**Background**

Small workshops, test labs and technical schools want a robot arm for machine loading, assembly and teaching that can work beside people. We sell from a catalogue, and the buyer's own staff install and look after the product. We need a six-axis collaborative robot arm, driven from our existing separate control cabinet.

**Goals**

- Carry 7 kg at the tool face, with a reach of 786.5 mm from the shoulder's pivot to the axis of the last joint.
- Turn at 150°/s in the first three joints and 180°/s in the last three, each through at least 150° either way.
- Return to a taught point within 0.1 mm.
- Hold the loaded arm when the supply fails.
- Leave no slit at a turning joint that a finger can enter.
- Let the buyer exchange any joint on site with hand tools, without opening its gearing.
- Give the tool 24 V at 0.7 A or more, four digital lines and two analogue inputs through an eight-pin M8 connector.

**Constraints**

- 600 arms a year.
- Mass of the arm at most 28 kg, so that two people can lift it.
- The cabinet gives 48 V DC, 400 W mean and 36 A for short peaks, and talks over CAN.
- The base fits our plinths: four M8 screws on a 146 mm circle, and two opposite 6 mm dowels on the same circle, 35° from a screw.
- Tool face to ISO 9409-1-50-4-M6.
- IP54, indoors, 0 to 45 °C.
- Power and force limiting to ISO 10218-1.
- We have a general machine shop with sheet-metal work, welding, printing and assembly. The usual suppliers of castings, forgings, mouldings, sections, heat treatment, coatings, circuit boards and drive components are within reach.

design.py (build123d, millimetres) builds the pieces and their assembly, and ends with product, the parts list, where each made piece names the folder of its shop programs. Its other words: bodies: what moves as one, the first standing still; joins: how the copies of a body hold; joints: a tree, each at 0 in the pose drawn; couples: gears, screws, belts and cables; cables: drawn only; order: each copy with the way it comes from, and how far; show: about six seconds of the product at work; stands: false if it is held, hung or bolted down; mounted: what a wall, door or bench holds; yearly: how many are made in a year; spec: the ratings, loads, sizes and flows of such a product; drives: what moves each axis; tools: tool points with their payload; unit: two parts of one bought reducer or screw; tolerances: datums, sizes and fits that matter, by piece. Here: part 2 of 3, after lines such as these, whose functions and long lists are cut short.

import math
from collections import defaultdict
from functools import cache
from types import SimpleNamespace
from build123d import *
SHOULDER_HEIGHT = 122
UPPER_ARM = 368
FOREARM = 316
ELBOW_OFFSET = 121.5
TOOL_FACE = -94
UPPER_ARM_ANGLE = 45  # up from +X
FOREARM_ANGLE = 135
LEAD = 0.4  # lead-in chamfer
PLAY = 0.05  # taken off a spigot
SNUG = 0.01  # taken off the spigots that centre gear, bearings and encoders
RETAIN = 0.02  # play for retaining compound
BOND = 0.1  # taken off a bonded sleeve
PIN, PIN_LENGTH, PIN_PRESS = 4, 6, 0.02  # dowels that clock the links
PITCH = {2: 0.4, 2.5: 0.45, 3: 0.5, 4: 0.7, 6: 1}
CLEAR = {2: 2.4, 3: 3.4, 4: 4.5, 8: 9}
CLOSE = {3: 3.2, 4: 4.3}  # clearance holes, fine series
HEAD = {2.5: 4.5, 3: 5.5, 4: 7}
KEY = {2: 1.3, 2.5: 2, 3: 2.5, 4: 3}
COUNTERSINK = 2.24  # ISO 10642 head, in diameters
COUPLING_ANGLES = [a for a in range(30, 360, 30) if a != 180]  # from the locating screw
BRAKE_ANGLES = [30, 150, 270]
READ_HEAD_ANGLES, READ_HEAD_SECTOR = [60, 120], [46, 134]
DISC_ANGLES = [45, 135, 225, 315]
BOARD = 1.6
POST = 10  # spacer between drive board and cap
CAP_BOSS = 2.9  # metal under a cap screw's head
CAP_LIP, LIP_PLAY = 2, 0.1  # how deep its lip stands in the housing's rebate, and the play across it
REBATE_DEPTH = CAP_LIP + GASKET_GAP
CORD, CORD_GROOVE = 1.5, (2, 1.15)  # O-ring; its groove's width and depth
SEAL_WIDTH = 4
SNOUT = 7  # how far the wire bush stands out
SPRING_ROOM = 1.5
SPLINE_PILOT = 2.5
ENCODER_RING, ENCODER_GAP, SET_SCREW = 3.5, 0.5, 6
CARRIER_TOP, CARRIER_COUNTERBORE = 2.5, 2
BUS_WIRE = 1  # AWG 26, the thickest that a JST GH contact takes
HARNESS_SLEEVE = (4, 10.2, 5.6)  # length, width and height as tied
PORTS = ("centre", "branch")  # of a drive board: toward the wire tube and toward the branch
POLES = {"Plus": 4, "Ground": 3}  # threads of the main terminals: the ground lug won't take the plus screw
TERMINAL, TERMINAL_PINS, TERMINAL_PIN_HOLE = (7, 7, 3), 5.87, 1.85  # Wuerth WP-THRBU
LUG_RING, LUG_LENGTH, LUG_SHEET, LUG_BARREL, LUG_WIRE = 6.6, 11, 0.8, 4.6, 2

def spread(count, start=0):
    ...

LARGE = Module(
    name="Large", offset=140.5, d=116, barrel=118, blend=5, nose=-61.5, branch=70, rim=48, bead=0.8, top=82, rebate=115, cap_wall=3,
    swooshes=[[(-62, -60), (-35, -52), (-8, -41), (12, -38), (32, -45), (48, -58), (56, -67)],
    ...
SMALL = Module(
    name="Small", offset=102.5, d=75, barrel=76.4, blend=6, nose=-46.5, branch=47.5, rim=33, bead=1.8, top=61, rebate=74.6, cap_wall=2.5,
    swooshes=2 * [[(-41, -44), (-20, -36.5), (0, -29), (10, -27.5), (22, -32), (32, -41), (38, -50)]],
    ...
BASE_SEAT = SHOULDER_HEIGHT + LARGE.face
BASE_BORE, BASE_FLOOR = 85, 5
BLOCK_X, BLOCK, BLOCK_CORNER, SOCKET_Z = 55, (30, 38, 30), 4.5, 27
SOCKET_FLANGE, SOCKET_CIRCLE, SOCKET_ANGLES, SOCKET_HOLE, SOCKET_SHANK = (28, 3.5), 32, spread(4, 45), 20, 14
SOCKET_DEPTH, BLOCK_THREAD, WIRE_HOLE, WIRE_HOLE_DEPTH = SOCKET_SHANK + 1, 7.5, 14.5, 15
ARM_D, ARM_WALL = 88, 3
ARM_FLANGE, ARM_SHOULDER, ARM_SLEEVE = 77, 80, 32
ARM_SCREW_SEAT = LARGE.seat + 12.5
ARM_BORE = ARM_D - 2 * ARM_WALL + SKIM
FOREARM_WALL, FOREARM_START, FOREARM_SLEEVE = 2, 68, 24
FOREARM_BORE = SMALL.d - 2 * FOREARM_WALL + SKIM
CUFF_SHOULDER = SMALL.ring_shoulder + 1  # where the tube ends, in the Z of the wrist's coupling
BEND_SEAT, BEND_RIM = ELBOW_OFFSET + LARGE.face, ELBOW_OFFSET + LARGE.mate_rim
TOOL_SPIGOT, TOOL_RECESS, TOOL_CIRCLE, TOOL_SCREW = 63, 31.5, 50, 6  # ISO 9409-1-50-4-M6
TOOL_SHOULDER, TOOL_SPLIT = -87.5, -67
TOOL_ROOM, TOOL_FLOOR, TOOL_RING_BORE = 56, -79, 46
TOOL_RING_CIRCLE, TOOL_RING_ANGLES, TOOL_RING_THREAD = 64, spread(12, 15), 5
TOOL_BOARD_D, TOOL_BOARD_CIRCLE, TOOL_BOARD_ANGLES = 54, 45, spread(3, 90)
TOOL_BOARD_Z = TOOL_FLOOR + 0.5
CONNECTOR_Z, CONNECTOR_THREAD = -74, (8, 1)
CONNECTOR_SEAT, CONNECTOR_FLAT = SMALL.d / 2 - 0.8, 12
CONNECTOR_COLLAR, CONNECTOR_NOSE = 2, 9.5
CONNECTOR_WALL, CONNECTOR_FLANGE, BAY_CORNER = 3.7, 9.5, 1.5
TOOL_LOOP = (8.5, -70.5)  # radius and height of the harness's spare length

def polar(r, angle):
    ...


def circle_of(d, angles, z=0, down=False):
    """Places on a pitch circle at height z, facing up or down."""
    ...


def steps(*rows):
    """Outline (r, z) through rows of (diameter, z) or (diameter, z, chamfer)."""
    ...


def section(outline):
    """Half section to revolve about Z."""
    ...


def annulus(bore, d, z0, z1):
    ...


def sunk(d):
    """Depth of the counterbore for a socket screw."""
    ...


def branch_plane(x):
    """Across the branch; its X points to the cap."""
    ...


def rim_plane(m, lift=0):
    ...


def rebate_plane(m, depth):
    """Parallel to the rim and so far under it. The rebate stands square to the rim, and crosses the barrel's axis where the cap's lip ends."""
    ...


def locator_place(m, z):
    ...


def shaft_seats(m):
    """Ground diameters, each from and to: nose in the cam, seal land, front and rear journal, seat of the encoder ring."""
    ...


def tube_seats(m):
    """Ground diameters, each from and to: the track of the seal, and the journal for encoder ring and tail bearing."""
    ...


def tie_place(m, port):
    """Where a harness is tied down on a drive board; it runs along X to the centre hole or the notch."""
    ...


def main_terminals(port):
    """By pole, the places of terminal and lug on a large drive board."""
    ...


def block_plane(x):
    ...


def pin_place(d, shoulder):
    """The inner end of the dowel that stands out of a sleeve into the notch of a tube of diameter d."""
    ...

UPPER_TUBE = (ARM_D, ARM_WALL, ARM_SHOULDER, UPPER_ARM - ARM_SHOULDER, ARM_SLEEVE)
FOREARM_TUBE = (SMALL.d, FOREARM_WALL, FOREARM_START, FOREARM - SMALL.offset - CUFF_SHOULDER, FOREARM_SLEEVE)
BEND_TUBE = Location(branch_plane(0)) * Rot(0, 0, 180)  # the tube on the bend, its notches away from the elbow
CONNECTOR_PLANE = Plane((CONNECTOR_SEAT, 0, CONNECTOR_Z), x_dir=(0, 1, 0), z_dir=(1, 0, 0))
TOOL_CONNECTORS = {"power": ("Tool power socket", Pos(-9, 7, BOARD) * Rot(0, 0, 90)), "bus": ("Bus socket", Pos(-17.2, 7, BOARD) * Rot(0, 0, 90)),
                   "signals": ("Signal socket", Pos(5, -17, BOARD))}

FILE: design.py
def make_tool_board():
    with BuildPart() as board:
        with BuildSketch():
            Circle(TOOL_BOARD_D / 2)
            with Locations(*circle_of(TOOL_BOARD_CIRCLE, TOOL_BOARD_ANGLES)):
                Circle(3.2 / 2, mode=Mode.SUBTRACT)
            with Locations(TOOL_CONNECTORS["power"][1] * Pos(-13.2, 0, -BOARD)), GridLocations(1, SIDE_ENTRY["Tool power socket"][4], 1, 2):
                Circle(1.7 / 2, mode=Mode.SUBTRACT)  # for the power socket's pins
        extrude(amount=BOARD)
    return board.part


# ================================================================ bought units
HAT_BRIM, ROLLER_THREAD, STANDOFF_THREAD = 2.5, 10, 6.5
CONNECTOR_SHANK = 7
TERMINAL_SCREW, TERMINAL_WASHER = 6, 1


def make_flexspline(m):
    bore, brim, back = m.cam_d + 0.2, m.roller_circle + 0.4, m.gear_back
    with BuildPart() as hat:
        revolve(section(steps((bore, m.cam_front), (bore + 1.6, m.cam_front), (bore + 1.6, m.gear_front), (bore + 0.8, m.gear_front + 1), (bore + 0.8, back - 1.5),
                              (brim, back - 1.5), (brim, back - HAT_BRIM), (m.gear_d - SNUG, back - HAT_BRIM), (m.gear_d - SNUG, back, 0.3),
                              (brim - 4, back), (brim - 4, back - 1), (bore, back - 1))), Axis.Z)
        with Locations(*circle_of(m.gear_circle, m.gear_angles, back)):
            Hole(CLEAR[m.screw] / 2)
    return hat.part


def make_circular_spline(m):
    """Its spigot centres it in the output bearing."""
    spigot, end = m.spline_spigot - SNUG, m.gear_front + SPLINE_PILOT
    with BuildPart() as spline:
        revolve(section(steps((m.cam_d + 2.1, m.spline_face), (m.spline_d - SNUG, m.spline_face, LEAD), (m.spline_d - SNUG, m.gear_front),
                              (spigot, m.gear_front), (spigot, end, 0.3), (m.cam_d + 2.1, end, 0.3))), Axis.Z)
        with Locations(*circle_of(m.spline_circle, m.spline_angles, m.gear_front)):
            Hole(CLEAR[m.screw] / 2)
    return spline.part


def make_wave_generator(m):
    with BuildPart() as cam:
        revolve(section(steps((m.cam_bore, m.cam_front), (m.cam_d, m.cam_front, 0.3), (m.cam_d, m.cam_back, 0.3), (m.cam_bore, m.cam_back, LEAD))), Axis.Z)
        for z in (m.cam_front, m.cam_back - 1):
            revolve(annulus(0.8 * m.cam_d, m.cam_d - 2, z, z + 1), Axis.Z, mode=Mode.SUBTRACT)
        with Locations(*circle_of(m.cam_circle, m.cam_angles, m.cam_back)):
            Hole(CLEAR[3] / 2)
    return cam.part


def make_roller_outer_ring(m):
    with BuildPart() as ring:
        revolve(annulus(m.roller_circle + 0.1, m.gear_d - SNUG, m.gear_front, m.gear_back - HAT_BRIM), Axis.Z)
        with Locations(*circle_of(m.gear_circle, m.gear_angles, m.gear_back)):
            Hole(CLEAR[m.screw] / 2)
    return ring.part


def make_roller_inner_ring(m):
    with BuildPart() as ring:
        revolve(annulus(m.cam_d + 3, m.roller_circle, m.gear_front, m.gear_back - HAT_BRIM - 0.5), Axis.Z)
        revolve(annulus(0, m.spline_spigot, m.gear_front, m.gear_front + SPLINE_PILOT + 0.5), Axis.Z, mode=Mode.SUBTRACT)
        with Locations(*circle_of(m.spline_circle, m.spline_angles, m.gear_front, down=True)):
            Hole(m.screw / 2, ROLLER_THREAD)
    return ring.part


def make_stator(m):
    """Laminated core with a potted winding head at each end."""
    with BuildPart() as stator:
        revolve(annulus(m.air_gap_d + 0.5, m.stator_d - PLAY, m.core_front, m.core_back), Axis.Z)
        revolve(annulus(m.air_gap_d + 3, m.stator_d - 5, m.core_front - m.winding, m.core_back + m.winding), Axis.Z)
    return stator.part


def make_rotor(m):
    """Sixteen magnets on a hub that closes the front bearing's inner ring."""
    bore = m.front_bearing[0] - 0.5
    with BuildPart() as rotor:
        revolve(annulus(bore, bore + 4, m.rotor_front, m.core_back), Axis.Z)
        with BuildSketch(Plane.XY.offset(m.core_front)):
            Circle(m.air_gap_d / 2 - 0.25)
            Circle(bore / 2 + 1, mode=Mode.SUBTRACT)
            with PolarLocations(m.air_gap_d / 2, 16):
                Rectangle(4, 0.8, mode=Mode.SUBTRACT)
        extrude(amount=m.core_length)
    return rotor.part


def raceway(bore, d, width, play=0, recess=0):
    land, middle = bore + 0.3 * (d - bore) + play, width / 2
    return [(land, recess), (land, middle - 1), (land + 1, middle - 1), (land + 1, middle + 1), (land, middle + 1), (land, width - recess)]


def make_inner_ring(bore, d, width):
    with BuildPart() as ring:
        revolve(section(steps((bore, 0, 0.3), *raceway(bore, d, width), (bore, width, 0.3))), Axis.Z)
    return ring.part


def make_outer_ring(bore, d, width):
    """With its two shields, which lie below the faces."""
    shield, recess = d - 0.25 * (d - bore), 0.5
    with BuildPart() as ring:
        revolve(section(steps((shield, recess), (shield, 0), (d, 0, 0.3), (d, width, 0.3), (shield, width), (shield, width - recess),
                              *raceway(bore, d, width, 0.06, recess)[::-1])), Axis.Z)
    return ring.part


def make_lip_seal(bore, d, width):
    """At its free size: the lip is smaller than the shaft, the rim larger than the seat."""
    lip, rim, part = bore - 0.4, d + 0.25, (d - bore) / 10
    with BuildPart() as seal:
        revolve(section(steps((lip, 0.5), (bore + 1.6 * part, 0.5), (bore + 3 * part, width - 1.2), (d - 2 * part, width - 1.2), (d - 2 * part, 0), (rim, 0),
                              (rim, width, LEAD), (bore + 1.6 * part, width), (lip, 1.3))), Axis.Z)
    return seal.part


def make_cable_tie(m):
    bore, z = m.snout_bore + 1.6, m.face - SNOUT + 1.8
    with BuildPart() as tie:
        revolve(annulus(bore, bore + 2, z - 1.25, z + 1.25), Axis.Z)
        with Locations((bore / 2 + 2.2, 0, z)):
            Box(3.4, 4.4, 4)
    return tie.part


def make_harness_sleeve(m):
    """Pressed flat on the four cores by its tie."""
    length, width, height = HARNESS_SLEEVE
    with BuildPart() as sleeve:
        with BuildSketch(Plane.YZ), Locations((0, BOARD + height / 2)):
            SlotOverall(width, height)
            SlotOverall(m.harness, m.power_wire, mode=Mode.SUBTRACT)
        extrude(amount=length / 2, both=True)
    return sleeve.part


def make_harness_tie():
    """Over the sleeve, which it bites into, through the board's two holes and under the board."""
    (_, width, height), bite, strap = HARNESS_SLEEVE, 0.3, 1
    with BuildPart() as tie:
        with BuildSketch(Plane.YZ):
            for wall, mode in ((strap, Mode.ADD), (0, Mode.SUBTRACT)):
                with Locations((0, BOARD + height / 2)):
                    SlotOverall(width - bite + 2 * wall, height - bite + 2 * wall, mode=mode)
                    Rectangle(width - bite + 2 * wall, BOARD + height / 2 + wall, align=(Align.CENTER, Align.MAX), mode=mode)
        extrude(amount=1.25, both=True)
        with Locations((0, 0, BOARD + height + 2)):
            Box(4, 4.4, 3.4)
    return tie.part


def make_o_ring(m):
    with BuildPart() as ring:
        Torus((m.o_ring + CORD) / 2, CORD / 2)
    return ring.part


def make_wave_spring(m):
    d = m.rear_bearing[1]
    with BuildPart() as spring:
        revolve(annulus(d - 4.5, d - 0.9, 0, SPRING_ROOM), Axis.Z)
    return spring.part


def make_brake_body(m):
    """Pressure plate, spacer ring, armature and magnet."""
    with BuildPart() as brake:
        revolve(annulus(m.tail_d + 5, m.brake_d - SNUG, m.plate_top, m.brake_top), Axis.Z)
        revolve(annulus(0, m.brake_circle - 4.5, m.plate_top + 1.5, m.plate_top + 3.7), Axis.Z, mode=Mode.SUBTRACT)
        with Locations(*circle_of(m.brake_circle, BRAKE_ANGLES, m.brake_top)):
            Hole(CLEAR[3] / 2)
    return brake.part


def make_brake_disc(m):
    with BuildPart() as disc:
        revolve(annulus(0, m.brake_circle - 5.5, m.plate_top + 1.6, m.plate_top + 3.6), Axis.Z)
        revolve(annulus(0, m.tail_d + 4, m.plate_top + 1, m.plate_top + 8), Axis.Z)
        with BuildSketch(Plane.XY.offset(m.plate_top)):
            Circle(m.tail_d / 2)
            Rectangle(m.flats, m.tail_d + 1, mode=Mode.INTERSECT)
        extrude(amount=m.brake_length, mode=Mode.SUBTRACT)
    return disc.part


def set_screw_place(bore, z):
    """On an encoder ring that stands at z; toward -X the housing's rim is lowest, and a key reaches it."""
    return Location(Plane((-(bore - SNUG) / 2 - SET_SCREW, 0, z + ENCODER_RING / 2), z_dir=(-1, 0, 0)))


def make_encoder_ring(bore, d):
    """A hub with the magnetic track on its upper face."""
    with BuildPart() as ring:
        revolve(annulus(bore, d, 0, ENCODER_RING), Axis.Z)
        with BuildSketch(Plane.YZ), Locations((0, ENCODER_RING / 2)):
            Circle(2 / 2)
        extrude(amount=-d, mode=Mode.SUBTRACT)
    return ring.part


def make_read_head(m):
    """A sector board with a sensor over each ring, and its lead's block at the rim."""
    edge = m.output_ring / 2
    with BuildPart() as head:
        with BuildSketch():
            Circle(m.brake_d / 2)
            Circle(m.carrier_boss / 2 + 0.5, mode=Mode.SUBTRACT)
            Polygon((0, 0), *[polar(m.d, angle) for angle in READ_HEAD_SECTOR], align=None, mode=Mode.INTERSECT)
            with Locations(*circle_of(m.brake_circle, READ_HEAD_ANGLES)):
                Circle(3.2 / 2, mode=Mode.SUBTRACT)
        extrude(amount=BOARD)
        for y, ring_z in ((edge - 1, m.output_ring_z), (edge + ENCODER_GAP + 1, m.motor_ring_z)):
            with BuildSketch(), Locations((0, y)):
                Rectangle(4, 2)
            extrude(amount=ring_z + ENCODER_RING + ENCODER_GAP - m.carrier_top)
        with Locations((0, m.brake_d / 2, 0)):
            Box(6, 4, 3, align=(Align.CENTER, Align.MAX, Align.MIN))
    return head.part


# Depth, width, height, height of the wires, pitch. The mouth is at the origin and faces +X.
SIDE_ENTRY = {"Power terminal": (7.6, 7, 9, 3, 3.5), "Bus socket": (6, 5.8, 4.3, 2.2, 1.25),
              "Signal socket": (6, 13.3, 4.3, 2.2, 1.25), "Tool power socket": (15, 7.9, 8.5, 4.5, 3.96)}
# Upright connectors: depth, width, height.
BRAKE_SOCKET, RELEASE_SOCKET, ENCODER_SOCKET = (4.3, 5.8, 7.3), (4.3, 5.8, 4.2), (4.3, 13.3, 7.3)
MOTOR_SOCKET = {LARGE: (8.6, 17, 22), SMALL: (5.8, 12.7, 17)}
MOTOR_PLUG = (15, 15, 10)  # what stands out of the large joints' header, Phoenix MSTB 2,5 HC/3-ST


def make_main_terminal(screw):
    with BuildPart() as block:
        Box(*TERMINAL, align=(Align.CENTER, Align.CENTER, Align.MIN))
        Hole(screw / 2)
    return block.part


def make_lug(screw):
    """As crimped, with its shrink sleeve; it is narrow enough to thread through the wire bush."""
    with BuildPart() as lug:
        with BuildSketch():
            Circle(LUG_RING / 2)
            Rectangle(LUG_LENGTH - 3, 4, align=(Align.MIN, Align.CENTER))
            Circle(CLOSE[screw] / 2, mode=Mode.SUBTRACT)
        extrude(amount=LUG_SHEET)
        with BuildSketch(Plane.YZ.offset(LUG_LENGTH)), Locations((0, LUG_WIRE)):
            Circle(LUG_BARREL / 2)
        extrude(amount=-5)
    return lug.part


def make_large_motor_socket():
    """The plug is flush with the header on one side, and stands out on the side of its latch and screws."""
    depth, width, height = MOTOR_SOCKET[LARGE]
    with BuildPart() as socket:
        Box(depth, width, height - MOTOR_PLUG[2], align=(Align.CENTER, Align.CENTER, Align.MIN))
        with Locations((depth / 2, 0, height)):
            Box(*MOTOR_PLUG, align=(Align.MAX, Align.CENTER, Align.MAX))
    return socket.part


def make_terminal(sizes):
    depth, width, height, wire_z, pitch = sizes
    with BuildPart() as block:
        Box(depth, width, height, align=(Align.MAX, Align.CENTER, Align.MIN))
        chamfer(block.edges().filter_by(Axis.Y).group_by(Axis.Z)[-1], 1.5)
        with Locations((-depth / 2, 0, height)), GridLocations(1, pitch, 1, 2):
            Hole(pitch / 2 - 0.45, 1.5)
    return block.part


def make_side_socket(sizes):
    depth, width, height, wire_z, pitch = sizes
    with BuildPart() as socket:
        with Locations((-2, 0, 0)):
            Box(depth - 2, width, height, align=(Align.MAX, Align.CENTER, Align.MIN))
        with Locations((-1, 0, wire_z)):
            Box(2, width - 2, height - 1.5)
    return socket.part


def make_upright_socket(sizes):
    depth, width, height = sizes
    with BuildPart() as socket:
        Box(depth, width, 0.55 * height, align=(Align.CENTER, Align.CENTER, Align.MIN))
        Box(depth - 1, width - 2, height, align=(Align.CENTER, Align.CENTER, Align.MIN))
    return socket.part


def make_base_socket():
    """M23 power socket for the cabinet's cable; the plug's nut goes on its M23 x 1 thread."""
    (side, thick), body = SOCKET_FLANGE, SOCKET_HOLE - 0.2
    with BuildPart() as socket:
        revolve(section(steps((0, -SOCKET_SHANK), (body, -SOCKET_SHANK, 0.8), (body, 0), (22, 0), (22, 8), (23, 8, LEAD), (23, 16, LEAD), (21, 16),
                              (21, 21, LEAD), (19, 21), (19, 7), (0, 7))), Axis.Z)
        with BuildSketch():
            RectangleRounded(side, side, 2.5)
            with Locations(*circle_of(SOCKET_CIRCLE, SOCKET_ANGLES)):
                Circle(CLOSE[3] / 2, mode=Mode.SUBTRACT)
        extrude(amount=thick)
        with Locations(*circle_of(11, spread(6), 12)):
            Cylinder(1, 10)
    return socket.part


def make_wire_sleeve():
    """Lines the hole through the socket block and the base's wall."""
    with BuildPart() as sleeve:
        revolve(annulus(12.7, WIRE_HOLE - 2 * BOND, BASE_BORE / 2 - BLOCK_X - 2, BLOCK[0] - SOCKET_DEPTH), Axis.Z)
    return sleeve.part


def make_tool_connector():
    """M8 plug face to IEC 61076-2-104. It goes in from inside with its lead and plug on; the bay's floor keeps its square flange from turning."""
    d = CONNECTOR_THREAD[0]
    with BuildPart() as connector:
        revolve(section(steps((0, -CONNECTOR_SHANK), (d, -CONNECTOR_SHANK, 0.5), (d, CONNECTOR_NOSE, 0.5), (5.6, CONNECTOR_NOSE), (5.6, 3), (0, 3))), Axis.Z)
        with BuildSketch(Plane.XY.offset(-CONNECTOR_WALL)):
            RectangleRounded(CONNECTOR_FLANGE, CONNECTOR_FLANGE, 1)
        extrude(amount=-2)
        with Locations((0, 0, 5.5), *circle_of(3.4, spread(7), 5.5)):
            Cylinder(0.3, 5)
    return connector.part


def make_connector_nut():
    with BuildPart() as nut:
        with BuildSketch():
            RegularPolygon(10 / 2, 6, major_radius=False)
            Circle(CONNECTOR_THREAD[0] / 2, mode=Mode.SUBTRACT)
        extrude(amount=CONNECTOR_COLLAR)
    return nut.part


def make_connector_cap():
    d, bore, ceiling = 12, CONNECTOR_THREAD[0], CONNECTOR_NOSE + 0.6
    with BuildPart() as cap:
        revolve(section(steps((0, ceiling), (bore, ceiling), (bore, CONNECTOR_COLLAR), (d, CONNECTOR_COLLAR, LEAD), (d, ceiling + 1, 0.6), (0, ceiling + 1))), Axis.Z)
        with BuildSketch(), PolarLocations(d / 2, 24):  # knurl
            RegularPolygon(0.35, 4)
        extrude(amount=d, mode=Mode.SUBTRACT)
    return cap.part


def shank(d, length):
    return [(0, -length), (d, -length, 0.12 * d)]


@cache
def make_socket_screw(d, length):
    with BuildPart() as screw:
        revolve(section(steps(*shank(d, length), (d, 0), (HEAD[d], 0), (HEAD[d], d, d / 10), (0, d))), Axis.Z)
        with BuildSketch(Plane.XY.offset(d)):
            RegularPolygon(KEY[d] / 2, 6, major_radius=False)
        extrude(amount=-0.55 * d, mode=Mode.SUBTRACT)
    return screw.part


def make_terminal_screw(d):
    """Socket screw with a captive spring washer."""
    with BuildPart() as screw:
        Cylinder(HEAD[d] / 2, TERMINAL_WASHER, align=(Align.CENTER, Align.CENTER, Align.MIN))
        with Locations((0, 0, TERMINAL_WASHER)):
            add(make_socket_screw(d, TERMINAL_SCREW))
    return screw.part


def make_button_screw(length):
    with BuildPart() as screw:
        revolve(section(steps(*shank(3, length), (3, 0), (5.7, 0), (5.7, 0.25), (5.2, 0.65), (2.6, 1.65), (0, 1.65))), Axis.Z)
        with BuildSketch(Plane.XY.offset(1.65)):
            RegularPolygon(1, 6, major_radius=False)
        extrude(amount=-1, mode=Mode.SUBTRACT)
    return screw.part


def make_countersunk_screw(d, length):
    with BuildPart() as screw:
        revolve(section(steps(*shank(d, length), (d, -(COUNTERSINK - 1) * d / 2), (COUNTERSINK * d, 0), (0, 0))), Axis.Z)
        with BuildSketch():
            RegularPolygon(d / 3, 6, major_radius=False)
        extrude(amount=-d / 2, mode=Mode.SUBTRACT)
    return screw.part


def make_coupling_screw(m):
    """Hexagon head with a captive washer."""
    d = m.screw
    with BuildPart() as screw:
        revolve(section(steps(*shank(d, m.coupling_screw - m.washer), (d, 0), (2 * d, 0), (2 * d, m.washer), (0, m.washer))), Axis.Z)
        with BuildSketch(Plane.XY.offset(m.washer)):
            RegularPolygon(HEAD[d] / 2, 6, major_radius=False)
        extrude(amount=m.hexagon)
    return screw.part


def make_set_screw():
    with BuildPart() as screw:
        revolve(section(steps(*shank(2, SET_SCREW), (2, 0), (0, 0))), Axis.Z)
        with BuildSketch():
            RegularPolygon(0.9 / 2, 6, major_radius=False)
        extrude(amount=-2.3, mode=Mode.SUBTRACT)
    return screw.part


def make_pin():
    with BuildPart() as pin:
        revolve(section(steps((0, 0), (PIN, 0, LEAD), (PIN, PIN_LENGTH, LEAD), (0, PIN_LENGTH))), Axis.Z)
    return pin.part


def make_standoff(length, stud):
    with BuildPart() as standoff:
        with BuildSketch():
            RegularPolygon(5 / 2, 6, major_radius=False)
        extrude(amount=length)
        revolve(section(steps(*shank(3, stud), (3, 0), (0, 0))), Axis.Z)
        with Locations((0, 0, length)):
            Hole(3 / 2, STANDOFF_THREAD)
    return standoff.part


def make_nylon_washer():
    with BuildPart() as washer:
        revolve(annulus(3.2, 7, 0, TOOL_BOARD_Z - TOOL_FLOOR), Axis.Z)
    return washer.part


# ================================================================ frames in the pose
def frame(origin, x, z):
    return Location(Plane(origin, x_dir=x, z_dir=z))


def heading(angle):
    x, z = polar(1, angle)
    return Vector(x, 0, z)


EAST, NORTH, UP = Vector(1, 0, 0), Vector(0, 1, 0), Vector(0, 0, 1)
UPPER_WAY, FORE_WAY = heading(UPPER_ARM_ANGLE), heading(FOREARM_ANGLE)
AT_J1 = UP * SHOULDER_HEIGHT
AT_J2 = AT_J1 - NORTH * LARGE.offset
AT_J3 = AT_J2 + UPPER_WAY * UPPER_ARM
AT_BEND = AT_J3 + NORTH * ELBOW_OFFSET
AT_J4 = AT_BEND + FORE_WAY * FOREARM
AT_J5 = AT_J4 - NORTH * SMALL.offset
AT_J6 = AT_J5 - EAST * SMALL.offset


def joint(name, m, at, axis, branch, locator, case, output, swapped, zero):
    """case and output: the links that carry housing and output flange; swapped: the housing is the side that moves."""
    return SimpleNamespace(name=name, m=m, at=at, axis=axis, frame=frame(at, branch, axis), out=frame(at, locator, axis), case=case, output=output,
                           rotor=f"{name} rotor", swapped=swapped, zero=zero)


JOINTS = J1, J2, J3, J4, J5, J6 = [
    joint("J1", LARGE, AT_J1, UP, -NORTH, NORTH, "shoulder", "base", True, 0),
    joint("J2", LARGE, AT_J2, -NORTH, UPPER_WAY, UP, "upper arm", "shoulder", True, 90 - UPPER_ARM_ANGLE),
    joint("J3", LARGE, AT_J3, -NORTH, -UPPER_WAY, FORE_WAY, "upper arm", "forearm", False, UPPER_ARM_ANGLE - FOREARM_ANGLE),
    joint("J4", SMALL, AT_J4, NORTH, -FORE_WAY, EAST, "forearm", "wrist 1", False, 180 - FOREARM_ANGLE),
    joint("J5", SMALL, AT_J5, EAST, NORTH, UP, "wrist 1", "wrist 2", False, -90),
    joint("J6", SMALL, AT_J6, UP, EAST, -EAST, "wrist 2", "tool", False, 0),
]
# The forearm ends in a keyhole coupling that doesn't turn.
CUFF = joint("cuff", SMALL, AT_J4 - FORE_WAY * SMALL.offset, -FORE_WAY, NORTH, NORTH, "forearm", "forearm", False, 0)
BEND = frame(AT_BEND, FORE_WAY, -NORTH)
FOOT = frame((0, 0, 0), NORTH, UP)
BLOCK_PLACE = FOOT * Location(block_plane(BLOCK_X))


def drive_connectors(m):
    """Each connector's piece and place on a drive board, whose underside is z = 0.

    Motor, brake and encoder plug in under its edge on the side where the housing's rim is lowest; a large motor plug's latch looks outward."""
    ports = {"centre": Rot(0, 0, m.port_angle) * Pos(m.port_x, 2, BOARD), "branch": Pos(m.branch_port_x, 2, BOARD)}
    under = lambda angle, r=m.lead_r, turn=0: Rot(0, 0, angle) * Pos(r, 0, 0) * Rot(180, 0, turn)
    if m is LARGE:
        power = {f"{port} {pole}": (f"{pole} terminal", place) for port in PORTS for pole, (place, _) in main_terminals(port).items()}
        power["centre power"] = ("Power terminal", ports["centre"] * Pos(0, -18.2, 0))  # the fused outlet for the wrist
        beside, turn = {"centre": 11.4, "branch": 4.2}, 180
    else:
        power = {f"{port} power": ("Power terminal", ports[port] * Pos(0, -3.6, 0)) for port in PORTS}
        beside, turn = dict.fromkeys(PORTS, 4.2), 0
    return power | {f"{port} bus": ("Bus socket", ports[port] * Pos(-1, beside[port], 0)) for port in PORTS} | {
        "motor": (f"{m.name} motor socket", under(m.motor_angle, m.motor_r, turn)), "brake": ("Brake socket", under(m.brake_angle)),
        "encoder": ("Encoder socket", under(m.encoder_angle)), "release": ("Release socket", Pos(*polar(0.36 * m.board_d, m.release_angle), BOARD)),
    }


# ================================================================ copies, joins and order of assembly
PLACES, BODIES, JOINS, SCREWS = defaultdict(list), defaultdict(list, base=[]), [], {}


def many(piece, body, origin, places):
    """Adds copies of a piece to a body, and gives their names."""
    names = [f"{piece}-{len(PLACES[piece]) + k + 1}" for k in range(len(places))]
    PLACES[piece] += [origin * place for place in places]
    BODIES[body] += names
    return names


def one(piece, body, place):
    return many(piece, body, place, [Location()])[0]


def screws(d, length, body, origin, places):
    name = f"Screw M{d}x{length}, thread lock"
    SCREWS[name] = (d, length)
    return many(name, body, origin, places)


def put(copies, way=None, travel=0):
    step = {"put": [copies] if isinstance(copies, str) else copies}
    return step | {"from": way, "travel": travel} if travel else step


def group(name, group_steps, way, travel):
    return [{"group": name, "steps": group_steps}, put("@" + name, way, travel)]


def build_rotor_set(j):
    m, size, z = j.m, j.m.name, j.axis
    shaft, j.magnets = one(f"{size} motor shaft", j.rotor, j.frame), one(f"{size} rotor", j.rotor, j.frame)
    plate = one(f"{size} front plate", j.case, j.frame)
    seal = one(f"{size} shaft seal", j.case, j.frame * Pos(0, 0, m.gear_back - 1 - SEAL_WIDTH))
    o_ring = one(f"{size} O-ring", j.case, j.frame * Pos(0, 0, m.gear_back + CORD_GROOVE[1] / 2))
    front, rear = [[one(f"{size} {end} bearing {ring} ring", body, j.frame * Pos(0, 0, at)) for ring, body in (("inner", j.rotor), ("outer", j.case))]
                   for end, at in (("front", m.front_bearing_z), ("rear", m.rear_bearing_z))]
    JOINS.extend([[seal, plate, "press"], [front[1], plate, "glue"], [front[0], shaft, "press"], [j.magnets, shaft, "glue"], [rear[0], shaft, "press"]])
    plate_set = [put(plate), put(seal, -z, 10), put(front, z, 12), put(o_ring, -z, 10)]
    return [put(shaft), *group(f"{j.name} front plate", plate_set, z, 110), put(j.magnets, z, 90), put(rear, z, 45)]


def build_gear(j):
    m, size, z = j.m, j.m.name, j.axis
    j.spline, j.cam = one(f"{size} circular spline", j.output, j.out), one(f"{size} wave generator", j.rotor, j.frame)
    j.tube, disc, bush = [one(f"{size} {piece}", j.output, j.out) for piece in ("wire tube", "tube flange", "wire bush")]
    seal = one(f"{size} tube seal", j.rotor, j.frame * Pos(0, 0, m.tube_seal_z))  # keeps the gear's grease from brake and encoders
    tie = one(f"{size} cable tie", j.output, j.out)
    JOINS.extend([[j.tube, disc, "glue"], [bush, j.tube, "press"], [seal, j.cam, "press"], [tie, bush, "clamp"]])
    return [
        put(one(f"{size} flexspline", j.case, j.frame), -z, 45),
        put([one(f"{size} crossed roller outer ring", j.case, j.frame), one(f"{size} crossed roller inner ring", j.output, j.out)], -z, 45),
        put(one(f"{size} gear ring", j.case, j.frame), -z, 20),
        put(screws(m.screw, m.gear_screw, j.case, j.frame, circle_of(m.gear_circle, m.gear_angles, m.ring_face + sunk(m.screw), down=True)), -z, 50),
        put(j.spline, -z, 25),
        put(j.cam, -z, 20),
        put(seal, -z, 20),
        put(many(f"Button screw M3x{m.cam_screw}, thread lock", j.rotor, j.frame, circle_of(m.cam_circle, m.cam_angles, m.cam_front, down=True)), -z, 25),
        put(one(f"{size} output flange", j.output, j.out), -z, 20),
        put(screws(m.screw, m.spline_screw, j.output, j.out, circle_of(m.spline_circle, m.spline_angles, m.face + sunk(m.screw), down=True)), -z, 35),
        *group(f"{j.name} wire tube", [put(disc), put(j.tube, z, 12), put(bush, -z, 10)], -z, 150),
        put(many(f"Countersunk screw M{m.disc_screw}x6", j.output, j.out, circle_of(m.disc_circle, DISC_ANGLES, m.face, down=True)), -z, 12),
        put(tie, -z, 10),  # drawn tight once the harness is through
    ]


def encoder_ring(j, piece, body, bore, z):
    """Set with a stepped fork gauge that stands on the brake's face, and locked by its set screw; then the gauge is drawn out sideways.

    The carrier stands on the same face, so only gauge, carrier and read head make the reading gap: 0.5 +-0.2."""
    return [put(one(f"{j.m.name} {piece} encoder ring", body, j.frame * Pos(0, 0, z)), j.axis, 25),
            put(one("Set screw, thread lock", body, j.frame * set_screw_place(bore, z)), -j.frame.x_axis.direction, 12)]


def build_brake_and_encoders(j):
    m, size, z = j.m, j.m.name, j.axis
    carrier = one(f"{size} encoder carrier", j.case, j.frame)
    bearing = [one(f"{size} tail bearing {ring} ring", body, j.frame * Pos(0, 0, m.tail_bearing_z)) for ring, body in (("inner", j.output), ("outer", j.case))]
    JOINS.append([bearing[1], carrier, "glue"])
    return [
        put(one(f"{size} wave spring", j.case, j.frame * Pos(0, 0, m.spring_z)), z, 50),
        put(one(f"{size} rear plate", j.case, j.frame), z, 55),
        put(screws(3, 10, j.case, j.frame, circle_of(m.post_circle, m.plate_angles, m.plate_top)), z, 55),
        put([one(f"{size} brake magnet", j.case, j.frame), one(f"{size} brake disc", j.rotor, j.frame)], z, 45),
        *encoder_ring(j, "motor", j.rotor, m.ring_seat, m.motor_ring_z),
        *encoder_ring(j, "output", j.output, m.tail_bearing[0], m.output_ring_z),
        *group(f"{j.name} carrier", [put(carrier), put(bearing, -z, 20)], z, 25),
        put(screws(3, m.brake_screw, j.case, j.frame, circle_of(m.brake_circle, BRAKE_ANGLES, m.carrier_top - CARRIER_COUNTERBORE)), z, 50),
        put(one(f"{size} encoder read head", j.case, j.frame * Pos(0, 0, m.carrier_top)), z, 20),
        put(many("Button screw M3x12, thread lock", j.case, j.frame, circle_of(m.brake_circle, READ_HEAD_ANGLES, m.carrier_top + BOARD)), z, 20),
        put(one(f"{size} tail bush", j.case, j.frame), z, 10),
    ]


def build_board(piece, body, place, connectors):
    """A board with its connectors, given as (piece, place on the board)."""
    board = one(piece, body, place)
    board_steps = [put(board)]
    for name, spot in connectors:
        connector = one(name, body, place * spot)
        JOINS.append([connector, board, "solder"])
        board_steps.append(put(connector, (place * spot).z_axis.direction, 25))
    return board_steps


def tube_wires(j):
    """The size of the harness in a joint's wire tube; that of J3 feeds the wrist."""
    return SMALL if j is J3 else j.m


def connect_harness(j, port, place):
    """The lugs of the thick cores, and the tied sleeve that takes a harness's weight and twist off terminals and plug."""
    wires, z, port_steps = tube_wires(j) if port == "centre" else j.m, j.axis, []
    if wires is LARGE:
        for pole, (_, lug) in main_terminals(port).items():
            port_steps += [put(one(f"{pole} lug", j.case, place * lug), z, 15), put(one(f"{pole} terminal screw", j.case, place * lug * Pos(0, 0, LUG_SHEET)), z, 20)]
    sleeve, tie = [one(piece, j.case, place * tie_place(j.m, port)) for piece in (f"{wires.name} harness sleeve", "Harness cable tie")]
    JOINS.append([tie, sleeve, "clamp"])
    return [*port_steps, put(sleeve, z, 20), put(tie) | {"in_place": "tied"}]


def build_electronics(j):
    m, size, z, place = j.m, j.m.name, j.axis, j.frame * Pos(0, 0, j.m.board_z)
    board_steps = build_board(f"{size} drive board", j.case, place, drive_connectors(m).values())
    floor = j.frame * Location(rebate_plane(m, REBATE_DEPTH))
    gasket = one(f"{size} cap gasket", j.case, floor)
    JOINS.append([gasket, j.housing, "glue"])
    return [
        put(gasket) | {"path": [floor.z_axis.direction * (REBATE_DEPTH + 1), z * 35]},
        put(many(f"Standoff M3x{m.standoff}", j.case, j.frame, circle_of(m.post_circle, m.post_angles, m.plate_top)), z, 55),
        *group(f"{j.name} drive board", board_steps, z, 35),
        put(many(f"Standoff M3x{POST}", j.case, j.frame, circle_of(m.post_circle, m.post_angles, m.board_z + BOARD)), z, 20),
        *[step for port in PORTS for step in connect_harness(j, port, place)],
    ]


def build_module(j):
    size, z = j.m.name, j.axis
    j.housing, j.stator = one(f"{size} housing", j.case, j.frame), one(f"{size} stator", j.case, j.frame)
    JOINS.append([j.stator, j.housing, "glue"])
    return [put(j.housing), put(j.stator, -z, 90), *group(f"{j.name} rotor set", build_rotor_set(j), -z, 120),
            *build_gear(j), *build_brake_and_encoders(j), *build_electronics(j)]


def coupling_screws(j):
    m = j.m
    return put(many(f"{m.name} coupling screw", j.output, j.out, circle_of(m.coupling_circle, COUPLING_ANGLES, m.flange_back)), j.axis, 25)


def twist_on(j, name, group_steps):
    """Heads through the keyholes, a twist into the slots, then the locating screw."""
    m, way = j.m, 1 if j.swapped else -1
    built, fitted = group(name, group_steps, j.axis * way, 40)
    locator = screws(m.locator, 6, j.output, j.out, [locator_place(m, m.locator_z)])
    return [built, fitted | {"turn": {"at": j.at, "axis": j.axis, "angle": -way * m.twist}}, put(locator, j.out.x_axis.direction, 12)]


def stretch_on(band, seat):
    """The band waits on the branch, is rolled into its groove, and holds there by its own tension; "press" and "wound" are"""
    JOINS.append([band, seat, "press"])
    return put(band) | {"in_place": "wound"}


def couple(j, name, group_steps):
    guard = ("Forearm ring", "Forearm band") if j is CUFF else (f"{j.m.name} sliding ring", f"{j.m.name} sealing band")
    ring, band = [one(piece, j.case, j.frame) for piece in guard]
    return [*twist_on(j, name, group_steps), put(ring) | {"in_place": "opened"}, stretch_on(band, ring)]

def close_module(j):
    """The cap comes down over the board, and its lip then enters square to the rim."""
    m, z, square = j.m, j.axis, (j.frame * Location(rim_plane(j.m))).z_axis.direction
    return [put(one(f"{m.name} cap", j.case, j.frame)) | {"path": [square * CAP_LIP, z * 55]},
            put(many("Cap screw", j.case, j.frame, circle_of(m.post_circle, m.post_angles, m.post_top + CAP_BOSS)), z, 20)]


def build_base():
    base, block, sleeve = one("Base", "base", FOOT), one("Socket block", "base", BLOCK_PLACE), one("Wire sleeve", "base", BLOCK_PLACE)
    JOINS.extend([[sleeve, block, "glue"], [sleeve, base, "glue"]])  # the sealant also closes the seam between the two
    return [put(base), put(block, NORTH, 40), put(sleeve, NORTH, 50), put(one("Base socket", "base", BLOCK_PLACE * Pos(0, 0, BLOCK[0])), NORTH, 20),
            put(screws(3, 40, "base", BLOCK_PLACE, circle_of(SOCKET_CIRCLE, SOCKET_ANGLES, BLOCK[0] + SOCKET_FLANGE[1])), NORTH, 65), coupling_screws(J1)]


def press_pin(into, body, place):
    pin = one("Dowel pin", body, place)
    JOINS.append([pin, into, "press"])
    return put(pin, place.z_axis.direction, 25)


def screw_arm_flange(j):
    """Onto the branch of the shoulder or the elbow before the tube is bonded on, while a straight driver reaches its screws."""
    m, place, way = j.m, j.frame * Location(branch_plane(0)), j.frame.x_axis.direction
    j.arm_flange = one("Upper arm flange", j.case, place)
    return [*group(f"{j.name} arm flange", [put(j.arm_flange), press_pin(j.arm_flange, j.case, place * pin_place(ARM_D, ARM_SHOULDER))], way, 20),
            put(screws(m.locator, 6, j.case, place, [locator_place(m, m.offset + m.locator_z)]), j.axis, 12),
            put(screws(m.screw, 20, j.case, place, circle_of(m.coupling_circle, COUPLING_ANGLES, ARM_SCREW_SEAT)), way, 60)]


def build_upper_arm():
    shoulder, elbow = screw_arm_flange(J2), [*build_module(J3), *screw_arm_flange(J3)]
    tube = one("Upper arm tube", "upper arm", J2.frame * Location(branch_plane(0)))
    collars = [put(one("Upper arm collar", j.case, j.frame * Location(branch_plane(ARM_FLANGE)) * Rot(0, 0, 180)), -j.frame.x_axis.direction, 25) for j in (J2, J3)]
    JOINS.extend([tube, j.arm_flange, "glue"] for j in (J2, J3))
    return [*shoulder, *group("upper arm", [put(tube), *collars], UPPER_WAY, 45), *group("J3 module", elbow, UPPER_WAY, 45)]


def build_forearm():
    bend, tube, flange = one("Forearm bend", "forearm", BEND), one("Forearm tube", "forearm", BEND * BEND_TUBE), one("Forearm flange", "forearm", CUFF.out)
    JOINS.extend([[tube, bend, "glue"], [tube, flange, "glue"]])
    return [put(bend), press_pin(bend, "forearm", BEND * BEND_TUBE * pin_place(SMALL.d, FOREARM_START)), put(tube, FORE_WAY, 35),
            *group("cuff", [put(flange), press_pin(flange, "forearm", CUFF.out * pin_place(SMALL.d, CUFF_SHOULDER))], FORE_WAY, 35),
            coupling_screws(J3)]


def build_tool_end():
    place, z, out = J6.out, J6.axis, J6.out.x_axis.direction
    flange = one("Tool flange", "tool", place)
    return [
        put(flange),
        put(one("Tool connector", "tool", place * Location(CONNECTOR_PLANE))) | {"path": [out * -25, z * 20]},
        *[put(one(piece, "tool", place * Location(CONNECTOR_PLANE)), out, 15) for piece in ("Connector nut", "Connector cap")],
        put(many("Nylon washer", "tool", place, circle_of(TOOL_BOARD_CIRCLE, TOOL_BOARD_ANGLES, TOOL_FLOOR)), z, 20),
        *group("tool board", build_board("Tool board", "tool", place * Pos(0, 0, TOOL_BOARD_Z), TOOL_CONNECTORS.values()), z, 20),
        put(screws(3, 8, "tool", place, circle_of(TOOL_BOARD_CIRCLE, TOOL_BOARD_ANGLES, TOOL_BOARD_Z + BOARD)), z, 25),
        press_pin(flange, "tool", place * Pos(-TOOL_RING_CIRCLE / 2, 0, TOOL_SPLIT - PIN + 0.5)),
        put(one("Tool ring", "tool", place), z, 10),
        put(many("Countersunk screw M2x10", "tool", place, circle_of(TOOL_RING_CIRCLE, TOOL_RING_ANGLES, SMALL.face - 0.2)), z, 20),
        coupling_screws(J6),
    ]


def build_arm():
    return [
        *build_base(),
        *couple(J1, "J1 module", [*build_module(J1), coupling_screws(J2)]),
        *couple(J2, "J2 module", build_module(J2)),
        *build_upper_arm(),
        *couple(J3, "forearm", build_forearm()),
        *couple(CUFF, "J4 module", [*build_module(J4), coupling_screws(CUFF)]),
        *couple(J4, "J5 module", [*build_module(J5), coupling_screws(J4)]),
        *couple(J5, "J6 module", [*build_module(J6), coupling_screws(J5)]),
        *couple(J6, "tool end", build_tool_end()),
        *[step for j in JOINTS for step in close_module(j)],
    ]


ORDER = build_arm()

# ================================================================ wires
CORES = ["red rubber", "black rubber", "blue rubber", "white rubber"]  # 48 V, ground, CAN high, CAN low


def via(body, place, point, way):
    return [body, (place * Pos(*point)).position, (place * Pos(*way)).position - place.position]


def backward(points):
    return [[body, point, -way] for body, point, way in reversed(points)]


def lane(m, core):
    """Place of a core across the harness."""
    power, bus = m.power_wire + 0.1, BUS_WIRE + 0.1
    return [0.5 * power, 1.5 * power, 2 * power + 0.5 * bus, 2 * power + 1.5 * bus][core] - power - bus


def entry(connector, core):
    """Where a core enters a two-way side connector."""
    piece, spot = connector
    *_, height, pitch = SIDE_ENTRY[piece]
    return spot * Pos(0, (core % 2 - 0.5) * pitch, height)


def board_entry(j, port, core):
    """Where a core leaves its lug, terminal or plug, along X."""
    if core < 2 and j.m is LARGE and not (j is J3 and port == "centre"):
        _, lug = list(main_terminals(port).values())[core]
        return lug * Pos(LUG_LENGTH, 0, LUG_WIRE)
    return entry(drive_connectors(j.m)[f"{port} {'power' if core < 2 else 'bus'}"], core)


def over_board(j, port, core, y):
    """From the drive board's connectors through the tied sleeve, and round the bend behind it."""
    m, r, half, z = j.m, j.m.wire_bend, HARNESS_SLEEVE[0] / 2, BOARD + HARNESS_SLEEVE[2] / 2
    drop = -m.tie_x if port == "centre" else m.wire_x - m.branch_tie_x
    board, rows = j.frame * Pos(0, 0, m.board_z), [((-half, y, z), EAST), ((drop - r, y, z), EAST), ((drop, y, z - r), -UP)]
    return [via(j.case, board * board_entry(j, port, core), (0, 0, 0), EAST), *[via(j.case, board * tie_place(m, port), *row) for row in rows]]


def branch_leg(j, core):
    """Down the channel and out through the middle of the branch."""
    m, r, y = j.m, j.m.wire_bend, lane(j.m, core)
    return [*over_board(j, "branch", core, y), via(j.case, j.frame, (m.wire_x, y, r), -UP), via(j.case, j.frame, (m.wire_x + r, y, 0), EAST)]


def centre_leg(j, core):
    """Into the wire tube, along which the harness twists."""
    m, y = j.m, lane(tube_wires(j), core)
    return [*over_board(j, "centre", core, y), via(j.case, j.frame * Rot(0, 0, m.port_angle), (0, y, m.brake_top), -UP)]


def base_leg(core):
    r, y = LARGE.wire_bend, lane(LARGE, core)
    rows = [((BLOCK_X + BLOCK[0] - SOCKET_SHANK, y, SOCKET_Z), -EAST), ((r, y, SOCKET_Z), -EAST), ((0, y, SOCKET_Z + r), UP)]
    return [via("base", FOOT, *row) for row in rows]


def bend_leg(core):
    r, y = BEND_SEAT - 6, lane(SMALL, core)
    return [via("forearm", BEND, (r, y, 0), -EAST), via("forearm", BEND, (0, y, r), UP)]


def tool_leg(core):
    """A loop over the tool board, long enough to plug in while the tool end is held beside the joint."""
    r, y, (loop, z) = SMALL.wire_bend, -lane(SMALL, core), TOOL_LOOP
    x0, y0, z0 = (Pos(0, 0, TOOL_BOARD_Z) * entry(TOOL_CONNECTORS["power" if core < 2 else "bus"], core)).position
    snout, far = SMALL.face - SNOUT, 2 * loop - y
    rows = [((x0, y0, z0), NORTH), ((x0 + far - y0, far, z), EAST), ((r + 1, far, z), EAST), ((r + 1 + loop - y, loop, z), -NORTH),
            ((r, y, snout - r), -EAST), ((0, y, snout), UP), ((0, y, SMALL.face + 4), UP)]
    return [via("tool", J6.out, *row) for row in rows]


def spliced(first, second, axis_point):
    """Joins two legs that run toward each other along one axis; the cores keep their distance from it as they twist."""
    (_, a, way), (body, b, _) = first[-1], second[-1]
    out_a, out_b = [p - axis_point - way * (p - axis_point).dot(way) for p in (a, b)]
    side = out_a + out_b if (out_a + out_b).length > 0.1 else way.cross(out_a)
    middle = (a - out_a + b - out_b) / 2 + side.normalized() * (out_a.length + out_b.length) / 2
    return first + [[body, middle, way]] + backward(second)


def harnesses(core):
    runs = [(LARGE, base_leg(core), centre_leg(J1, core), AT_J1), (LARGE, branch_leg(J1, core), centre_leg(J2, core), AT_J2),
            (LARGE, branch_leg(J2, core), branch_leg(J3, core), AT_J2), (SMALL, centre_leg(J3, core), branch_leg(J4, core) + bend_leg(core), AT_J3),
            (SMALL, centre_leg(J4, core), branch_leg(J5, core), AT_J4), (SMALL, centre_leg(J5, core), branch_leg(J6, core), AT_J5),
            (SMALL, centre_leg(J6, core), tool_leg(core), AT_J6)]
    return [{"d": m.power_wire if core < 2 else BUS_WIRE, "finish": CORES[core], "through": spliced(*legs)} for m, *legs in runs]


def slack_lead(j, d, finish, start, z, angle, across, socket, socket_r):
    """From its start round the brake at height z, and up into its plug at that angle; the board lifts off its spacers with the plug in.

    start: rows of (angle, point, way), the last of them one bend short of the way round."""
    m, bend, r = j.m, 3.3 * d, j.m.lead_r - 1.5
    first, (x, y, _), _ = start[-1]
    turn = math.copysign(1, angle - first)
    begin, end = first + math.degrees((y + turn * max(bend, r - x)) / r), angle + math.degrees((across - turn * bend) / r)
    rows = [*start, *[(a, (r, 0, z), NORTH * turn) for a in (begin, (begin + end) / 2, end)],
            *[(angle, (socket_r, across, height), UP) for height in (z + bend, m.board_z - socket[2])]]
    return {"d": d, "finish": finish, "through": [via(j.case, j.frame * Rot(0, 0, a), point, way) for a, point, way in rows]}


def phase_lead(j, k):
    m, d, coil = j.m, j.m.phase_wire, j.m.stator_d / 2 - 2.8
    y, head, z = k * (d + 0.2), m.core_back + m.winding - 1.5, m.board_z - MOTOR_SOCKET[m][2] - 3.4 * d + (k - 1) * d
    rows = [((coil, y, head), EAST), ((m.lead_r - 0.3, y, head + m.lead_r - 0.3 - coil), UP), ((m.lead_r - 0.3, y, z - 3.3 * d), UP)]
    return slack_lead(j, d, "black rubber", [(m.motor_exit, *row) for row in rows], z, m.motor_angle, k * m.motor_pitch, MOTOR_SOCKET[m], m.motor_r)


def brake_lead(j, side):
    m, apart = j.m, side * SIDE_ENTRY["Bus socket"][4] / 2
    z = m.brake_top - 5 + (apart if m.brake_exit > m.brake_angle else -apart)
    return slack_lead(j, BUS_WIRE, "yellow rubber", [(m.brake_exit, (m.brake_d / 2, 0, z), EAST)], z, m.brake_angle, apart, BRAKE_SOCKET, m.lead_r)


def encoder_lead(j):
    m, drop, z = j.m, j.m.lead_r - j.m.brake_d / 2, j.m.carrier_top + 1.9
    rows = [(90, (m.brake_d / 2, 0, z), EAST), (90, (m.lead_r, 0, z - drop), -UP)]
    return slack_lead(j, 2, "grey rubber", rows, z - drop - 6.6, m.encoder_angle, 0, ENCODER_SOCKET, m.lead_r)


def module_leads(j):
    return [*[phase_lead(j, k) for k in (-1, 0, 1)], *[brake_lead(j, side) for side in (-1, 1)], encoder_lead(j)]


def tool_lead():
    """The connector's own lead, in an S to its plug."""
    (x, y, _), z = TOOL_CONNECTORS["signals"][1].position, TOOL_BOARD_Z + BOARD + SIDE_ENTRY["Signal socket"][3]
    rows = [((CONNECTOR_SEAT - CONNECTOR_SHANK, 0, CONNECTOR_Z), -EAST), ((x - y + 1, 0, CONNECTOR_Z + 0.5), -EAST),
            ((x - y / 2 + 1, y / 2, CONNECTOR_Z + 0.5), -NORTH), ((x, y, z), -EAST)]
    return {"d": 2.5, "finish": "green rubber", "through": [via("tool", J6.out, *row) for row in rows]}


# ================================================================ pieces
ORANGE, BLACK, ANODISED = "#ff8a1e paint", "#1c1c1e paint", "#2e2e31 anodised"
AL6061, AL7075, AL6063, ALLOY_STEEL = "aluminium 6061-T6", "aluminium 7075-T6", "aluminium 6063-T6", "alloy steel 42CrMo4"


def made(name, material, finish, **more):
    return name, {"folder": name.lower().replace(" ", "_"), "material": material, "finish": finish, **more}


def bought(name, article, material, finish, grams, **more):
    return name, {"bought": article, "material": material, "finish": finish, "grams": grams, **more}


def thread(male, d, z0, z1, at=(0, 0), pitch=None):
    return {"male": male, "d": d, "pitch": pitch or PITCH[d], "from": [*at, z0], "to": [*at, z1]}


def connector_thread(male, z0, z1):
    return thread(male, CONNECTOR_THREAD[0], z0, z1, pitch=CONNECTOR_THREAD[1])


def standoff_piece(length, stud):
    return bought(f"Standoff M3x{length}", f"hexagon spacer M3x{length}, male and female, 5 AF", "stainless steel 303", "steel", round(0.16 * length, 1),
                  threads=[thread(True, 3, 0, -stud), thread(False, 3, length, length - STANDOFF_THREAD)])


def module_pieces(m):
    size, steel = m.name, ("bearing steel 100Cr6", "steel")
    pick = lambda large, small: large if m is LARGE else small
    gear = f"strain wave gear set, hat type, size {m.gear}, ratio {m.ratio - 1}, high torque series"
    rollers = f"crossed roller bearing {m.cam_d + 3}x{m.gear_d}x{m.gear_length - HAT_BRIM:g}, sealed"
    motor = f"frameless brushless servo motor {m.stator_d}x{m.core_length}, 48 V, {pick('1.6 N m 500 W', '0.3 N m 95 W')}"
    brake = f"spring-applied brake 12 V {pick('6 W 2.7', '3 W 0.35')} N m"  # three times the load held, and less than the gear's emergency torque
    taps = [thread(False, m.screw, m.gear_front, m.gear_front + ROLLER_THREAD, polar(m.spline_circle / 2, a)) for a in m.spline_angles]
    bearings = [bought(f"{size} {end} bearing {ring} ring", article, *steel, grams) if m is LARGE else (f"{size} {end} bearing {ring} ring", {"bought": article})
                for end, article, grams in (("front", pick("ball bearing 6807 35x47x7", "BEARING 6804"), 14), ("rear", pick("ball bearing 6806 30x42x7", "BEARING 6803"), 12))
                for ring in ("inner", "outer")]
    bearings += [bought(f"{size} tail bearing {ring} ring", pick("ball bearing 6704-2Z 20x27x4", "ball bearing 679-2Z 9x14x4.5"), *steel, pick(3, 1))
                 for ring in ("inner", "outer")]
    set_thread = lambda bore, d: [{"male": False, "d": 2, "pitch": PITCH[2], "from": [-d / 2, 0, ENCODER_RING / 2], "to": [-bore / 2, 0, ENCODER_RING / 2]}]
    return [
        made(f"{size} housing", "aluminium A356", ORANGE),
        made(f"{size} cap", "aluminium A380", BLACK),
        made(f"{size} cap gasket", "foam", "black rubber"),
        made(f"{size} output flange", AL7075, ANODISED),
        made(f"{size} gear ring", AL7075, ANODISED),
        made(f"{size} front plate", AL6061, "aluminium"),
        made(f"{size} rear plate", AL6061, "aluminium"),
        made(f"{size} motor shaft", ALLOY_STEEL, "blackened steel"),
        made(f"{size} encoder carrier", AL6061, "aluminium"),
        made(f"{size} wire tube", ALLOY_STEEL, "blackened steel"),
        made(f"{size} tail bush", "acetal (POM)", "white plastic"),
        made(f"{size} tube flange", AL6061, "aluminium"),
        made(f"{size} wire bush", "TPU", "black rubber"),
        made(f"{size} sliding ring", "acetal (POM)", "black plastic", flexible=True),
        made(f"{size} sealing band", "rubber NBR", "black rubber"),
        made(f"{size} drive board", "FR4", "green plastic"),
        bought(f"{size} flexspline", gear, ALLOY_STEEL, "steel", pick(100, 45)),
        bought(f"{size} circular spline", gear, "ductile iron", "steel", pick(207, 48)),
        bought(f"{size} wave generator", gear, *steel, pick(150, 28)),
        bought(f"{size} crossed roller outer ring", rollers, *steel, pick(445, 155)),
        bought(f"{size} crossed roller inner ring", rollers, *steel, pick(438, 117), threads=taps),
        bought(f"{size} stator", motor, "electrical steel M270-35A", "copper", pick(720, 120)),
        bought(f"{size} rotor", motor, "steel C45", "steel", pick(240, 42)),
        *bearings,
        bought(f"{size} shaft seal", f"radial shaft seal {m.seal[0]}x{m.seal[1]}x{SEAL_WIDTH} NBR", "rubber NBR", "black rubber", pick(4, 2)),
        bought(f"{size} tube seal", f"radial shaft seal {m.tube[0]}x{m.cam_bore}x{m.tube_seal} NBR", "rubber NBR", "black rubber", pick(2, 0.5)),
        (f"{size} O-ring", {"bought": f"ORING {m.o_ring}x{CORD}"}),
        bought(f"{size} wave spring", f"wave spring washer for a {m.rear_bearing[1]} mm bearing seat, free height 3", "spring steel", "steel", pick(2, 1)),
        bought(f"{size} brake magnet", brake, "mild steel S235", "zinc steel", pick(380, 90)),
        bought(f"{size} brake disc", brake, "mild steel S235", "blackened steel", pick(25, 8)),
        bought(f"{size} motor encoder ring", f"magnetic encoder ring on a hub, {m.ring_seat:g}x{m.motor_ring}", "stainless steel 430", "blackened steel", pick(40, 13),
               threads=set_thread(m.ring_seat, m.motor_ring)),
        bought(f"{size} output encoder ring", f"absolute magnetic encoder ring on a hub, {m.tail_bearing[0]}x{m.output_ring}", "stainless steel 430", "blackened steel",
               pick(25, 9), threads=set_thread(m.tail_bearing[0], m.output_ring)),
        bought(f"{size} encoder read head", f"dual encoder read head {m.motor_ring}, 19 bit, SPI, 3.3 V 0.2 W", "FR4", "green plastic", pick(5, 3)),
        bought(f"{size} cable tie", "cable tie 2.5x100, cut off", "PA6", "white plastic", 0.2),
        bought(f"{size} harness sleeve", f"silicone sleeving {pick('5x8', '4x8')}, cut to length", "silicone", "black rubber", 0.2),
        bought(f"{size} motor socket", f"keyed 3-way header with plug, {pick('Phoenix MSTB 2,5 HC, 16 A', 'Molex Micro-Fit 3.0, 8 A')}", "PA6 V0", "white plastic", pick(7, 2)),
        bought(f"{size} coupling screw", f"hexagon screw with captive washer M{m.screw}x{m.coupling_screw} 12.9, thread lock", ALLOY_STEEL, "blackened steel",
               pick(2.7, 1.2), threads=[thread(True, m.screw, 0, m.washer - m.coupling_screw)]),
        standoff_piece(m.standoff, 10),
    ]


def pole_pieces(pole, d):
    return [
        bought(f"{pole} terminal", f"solder-in screw terminal M{d}, Wuerth WP-THRBU 7465007{d}, 50 A", "brass C360", "tin", 1.2, threads=[thread(False, d, TERMINAL[2], 0)]),
        bought(f"{pole} lug", f"narrow ring lug M{d} for 2.5 mm2, crimped, with shrink sleeve", "copper", "tin", 0.8),
        bought(f"{pole} terminal screw", f"socket screw with captive spring washer M{d}x{TERMINAL_SCREW}", "bolt steel 23MnB4", "zinc steel", d - 2,
               threads=[thread(True, d, 0, TERMINAL_WASHER - TERMINAL_SCREW)]),
    ]


PIECES = dict([
    made("Base", AL6061, ANODISED),
    made("Socket block", AL6061, ANODISED),
    made("Upper arm tube", AL6063, ORANGE),
    made("Upper arm flange", AL6061, ORANGE),
    made("Upper arm collar", "TPU", "black rubber"),
    made("Forearm bend", "aluminium A356", ORANGE),
    made("Forearm tube", AL6063, ORANGE),
    made("Forearm flange", AL6061, ANODISED),
    made("Tool ring", AL6061, ANODISED),
    made("Tool flange", AL6061, ANODISED),
    made("Tool board", "FR4", "green plastic"),
    *module_pieces(LARGE),
    *module_pieces(SMALL),
    made("Forearm ring", "acetal (POM)", "#ff8a1e plastic", folder="small_sliding_ring", flexible=True),
    made("Forearm band", "rubber NBR", "#ff8a1e rubber", folder="small_sealing_band"),
    bought("Base socket", "M23 power socket with square flange and seal, 6-way, 2 mm contacts of 28 A for 2.5 mm2, IP67", "zinc", "chrome", 55),
    bought("Wire sleeve", "polyamide tube 9/16 x 1/2 inch, cut to length", "PA6 V0", "black plastic", 1.5),
    bought("Tool connector", "rear-mounting panel connector M8 with lead, 8-way, IEC 61076-2-104, 30 V 1.5 A", "brass C360", "chrome", 5, inside="black plastic",
           threads=[connector_thread(True, -2, CONNECTOR_NOSE)]),
    bought("Connector nut", "panel nut M8x1, 10 AF, thread lock", "brass C360", "chrome", 0.6, threads=[connector_thread(False, 0, CONNECTOR_COLLAR)]),
    bought("Connector cap", "knurled sealing cap for an M8 connector", "brass C360", "chrome", 4, threads=[connector_thread(False, CONNECTOR_COLLAR, CONNECTOR_NOSE + 0.6)]),
    *[piece for pole, d in POLES.items() for piece in pole_pieces(pole, d)],
    bought("Power terminal", "screw terminal block, 2-way, 3.5 mm pitch, 17.5 A", "PA6 V0", "green plastic", 1.5),
    bought("Bus socket", "JST GH 2-way side-entry socket with latching plug", "PA6 V0", "black plastic", 0.2),
    bought("Brake socket", "JST GH 2-way top-entry socket with latching plug", "PA6 V0", "white plastic", 0.2),
    bought("Release socket", "JST GH 2-way top-entry socket", "PA6 V0", "white plastic", 0.1),
    bought("Encoder socket", "JST GH 8-way top-entry socket with latching plug", "PA6 V0", "white plastic", 0.5),
    bought("Signal socket", "JST GH 8-way side-entry socket with latching plug", "PA6 V0", "white plastic", 0.5),
    bought("Tool power socket", "JST VH 2-way side-entry socket with latching plug, 10 A", "PA6 V0", "white plastic", 1.3),
    bought("Harness cable tie", "cable tie 2.5x100, cut off", "PA6", "white plastic", 0.2),
    ("Dowel pin", {"bought": f"ISO2338 {PIN}x{PIN_LENGTH}"}),
    ("Set screw, thread lock", {"bought": f"ISO4026 M2x{SET_SCREW}"}),
    standoff_piece(POST, 6),
    ("Nylon washer", {"bought": "NYLON M3"}),
    bought("Cap screw", "sealing socket screw M3x8 A2 with a rubber seal under its head, thread lock", "stainless steel 304", "stainless steel", 0.8,
           threads=[thread(True, 3, 0, -8)]),
    *[(f"Button screw M3x{m.cam_screw}, thread lock", {"bought": f"ISO7380 M3x{m.cam_screw}", "finish": "blackened steel"}) for m in (LARGE, SMALL)],
    # Countersunk screws and spacers go in with thread lock too.
    *[(f"Countersunk screw {size}", {"bought": f"ISO10642 {size}"}) for size in ("M2x6", "M2x10", "M3x6")],
    *[(name, {"bought": f"ISO4762 M{d}x{length}", "finish": "blackened steel"}) for name, (d, length) in SCREWS.items()],
])


def close_fit(d, z, size, ra=0.8):
    return {"at": [0, 0, z], "d": d, "size": size, "ra": ra}


def spigot_fit(m, z):
    return close_fit(m.spigot - m.spigot_play, z, "h7")


def module_fits(m):
    """Both sides of the seats that keep gear, motor and encoders on one axis."""
    nose, land, front, rear, ring, track, journal = [(d, (start + end) / 2) for d, start, end in shaft_seats(m) + tube_seats(m)]
    fits = {
        "housing": [close_fit(m.gear_d, m.gear_back - 5, "H6"), close_fit(m.stator_d, m.core_front + 5, "H7"), close_fit(m.rear_bore, m.rear_shoulder - 2, "H6"),
                    close_fit(m.mouth, m.nose + 1, "H8", 1.6), close_fit(m.spigot, 0, "H8", 1.6) | {"at": [m.branch - 2, 0, 0]}],
        "front plate": [close_fit(m.front_bearing[1] + RETAIN, m.front_bearing_z + 3, "H6"), close_fit(m.gear_d - SNUG, m.gear_back + 2, "h6"),
                        close_fit(m.seal[1], m.gear_back - 3, "H8")],
        "rear plate": [close_fit(m.rear_bearing[1], m.rear_bearing_z + 3, "H7"), close_fit(m.rear_bore - SNUG, m.rear_shoulder - 1, "h6"),
                       close_fit(m.brake_d, m.plate_top + 1, "H7")],
        "motor shaft": [close_fit(*nose, "h5"), close_fit(*land, "h8", 0.4), close_fit(*front, "h5"), close_fit(*rear, "h5"), close_fit(*ring, "h6")],
        "output flange": [spigot_fit(m, m.face + 2), close_fit(m.spline_d, m.spline_face + 1, "H7"), close_fit(m.disc_d, m.face + 1, "H7")],
        "gear ring": [close_fit(m.mouth - 0.1, m.gear_front - 1, "h8", 1.6)],
        "wire tube": [close_fit(*track, "h6", 0.4), close_fit(*journal, "h5")],
        "tube flange": [close_fit(m.tube[0], m.face + 3, "H7"), close_fit(m.disc_d - SNUG, m.face + 1, "h7")],
        "encoder carrier": [close_fit(m.brake_d, m.brake_top - 1, "H7"), close_fit(m.tail_bearing[1] + RETAIN, m.tail_bearing_z + 2, "H7")],
    }
    return {f"{m.name} {piece}": seats for piece, seats in fits.items()}


FITS = module_fits(LARGE) | module_fits(SMALL) | {
    "Base": [close_fit(LARGE.spigot, BASE_SEAT + 2, "H8")],
    "Upper arm flange": [spigot_fit(LARGE, LARGE.seat + 2), close_fit(ARM_BORE - BOND, ARM_SHOULDER + 15, "h8", 3.2)],
    "Upper arm tube": [close_fit(ARM_BORE, z, "H9", 3.2) for z in (UPPER_TUBE[2] + 15, UPPER_TUBE[3] - 15)],
    "Forearm bend": [close_fit(LARGE.spigot, BEND_SEAT + 2, "H8", 1.6), close_fit(FOREARM_BORE - BOND, 0, "h8", 3.2) | {"at": [FOREARM_START + 15, 0, 0]}],
    "Forearm tube": [close_fit(FOREARM_BORE, z, "H9", 3.2) for z in (FOREARM_TUBE[2] + 15, FOREARM_TUBE[3] - 15)],
    "Forearm flange": [spigot_fit(SMALL, SMALL.face + 2), close_fit(FOREARM_BORE - BOND, CUFF_SHOULDER + 15, "h8", 3.2)],
    "Tool ring": [close_fit(SMALL.spigot, SMALL.face + 2, "H8"), close_fit(TOOL_ROOM - PLAY, TOOL_SPLIT - 0.5, "h7")],
    "Tool flange": [close_fit(TOOL_RECESS, TOOL_FACE + 3, "H7"), close_fit(TOOL_SPIGOT, TOOL_FACE + 3, "h8"), close_fit(TOOL_ROOM, TOOL_SPLIT - 3, "H8")],
}
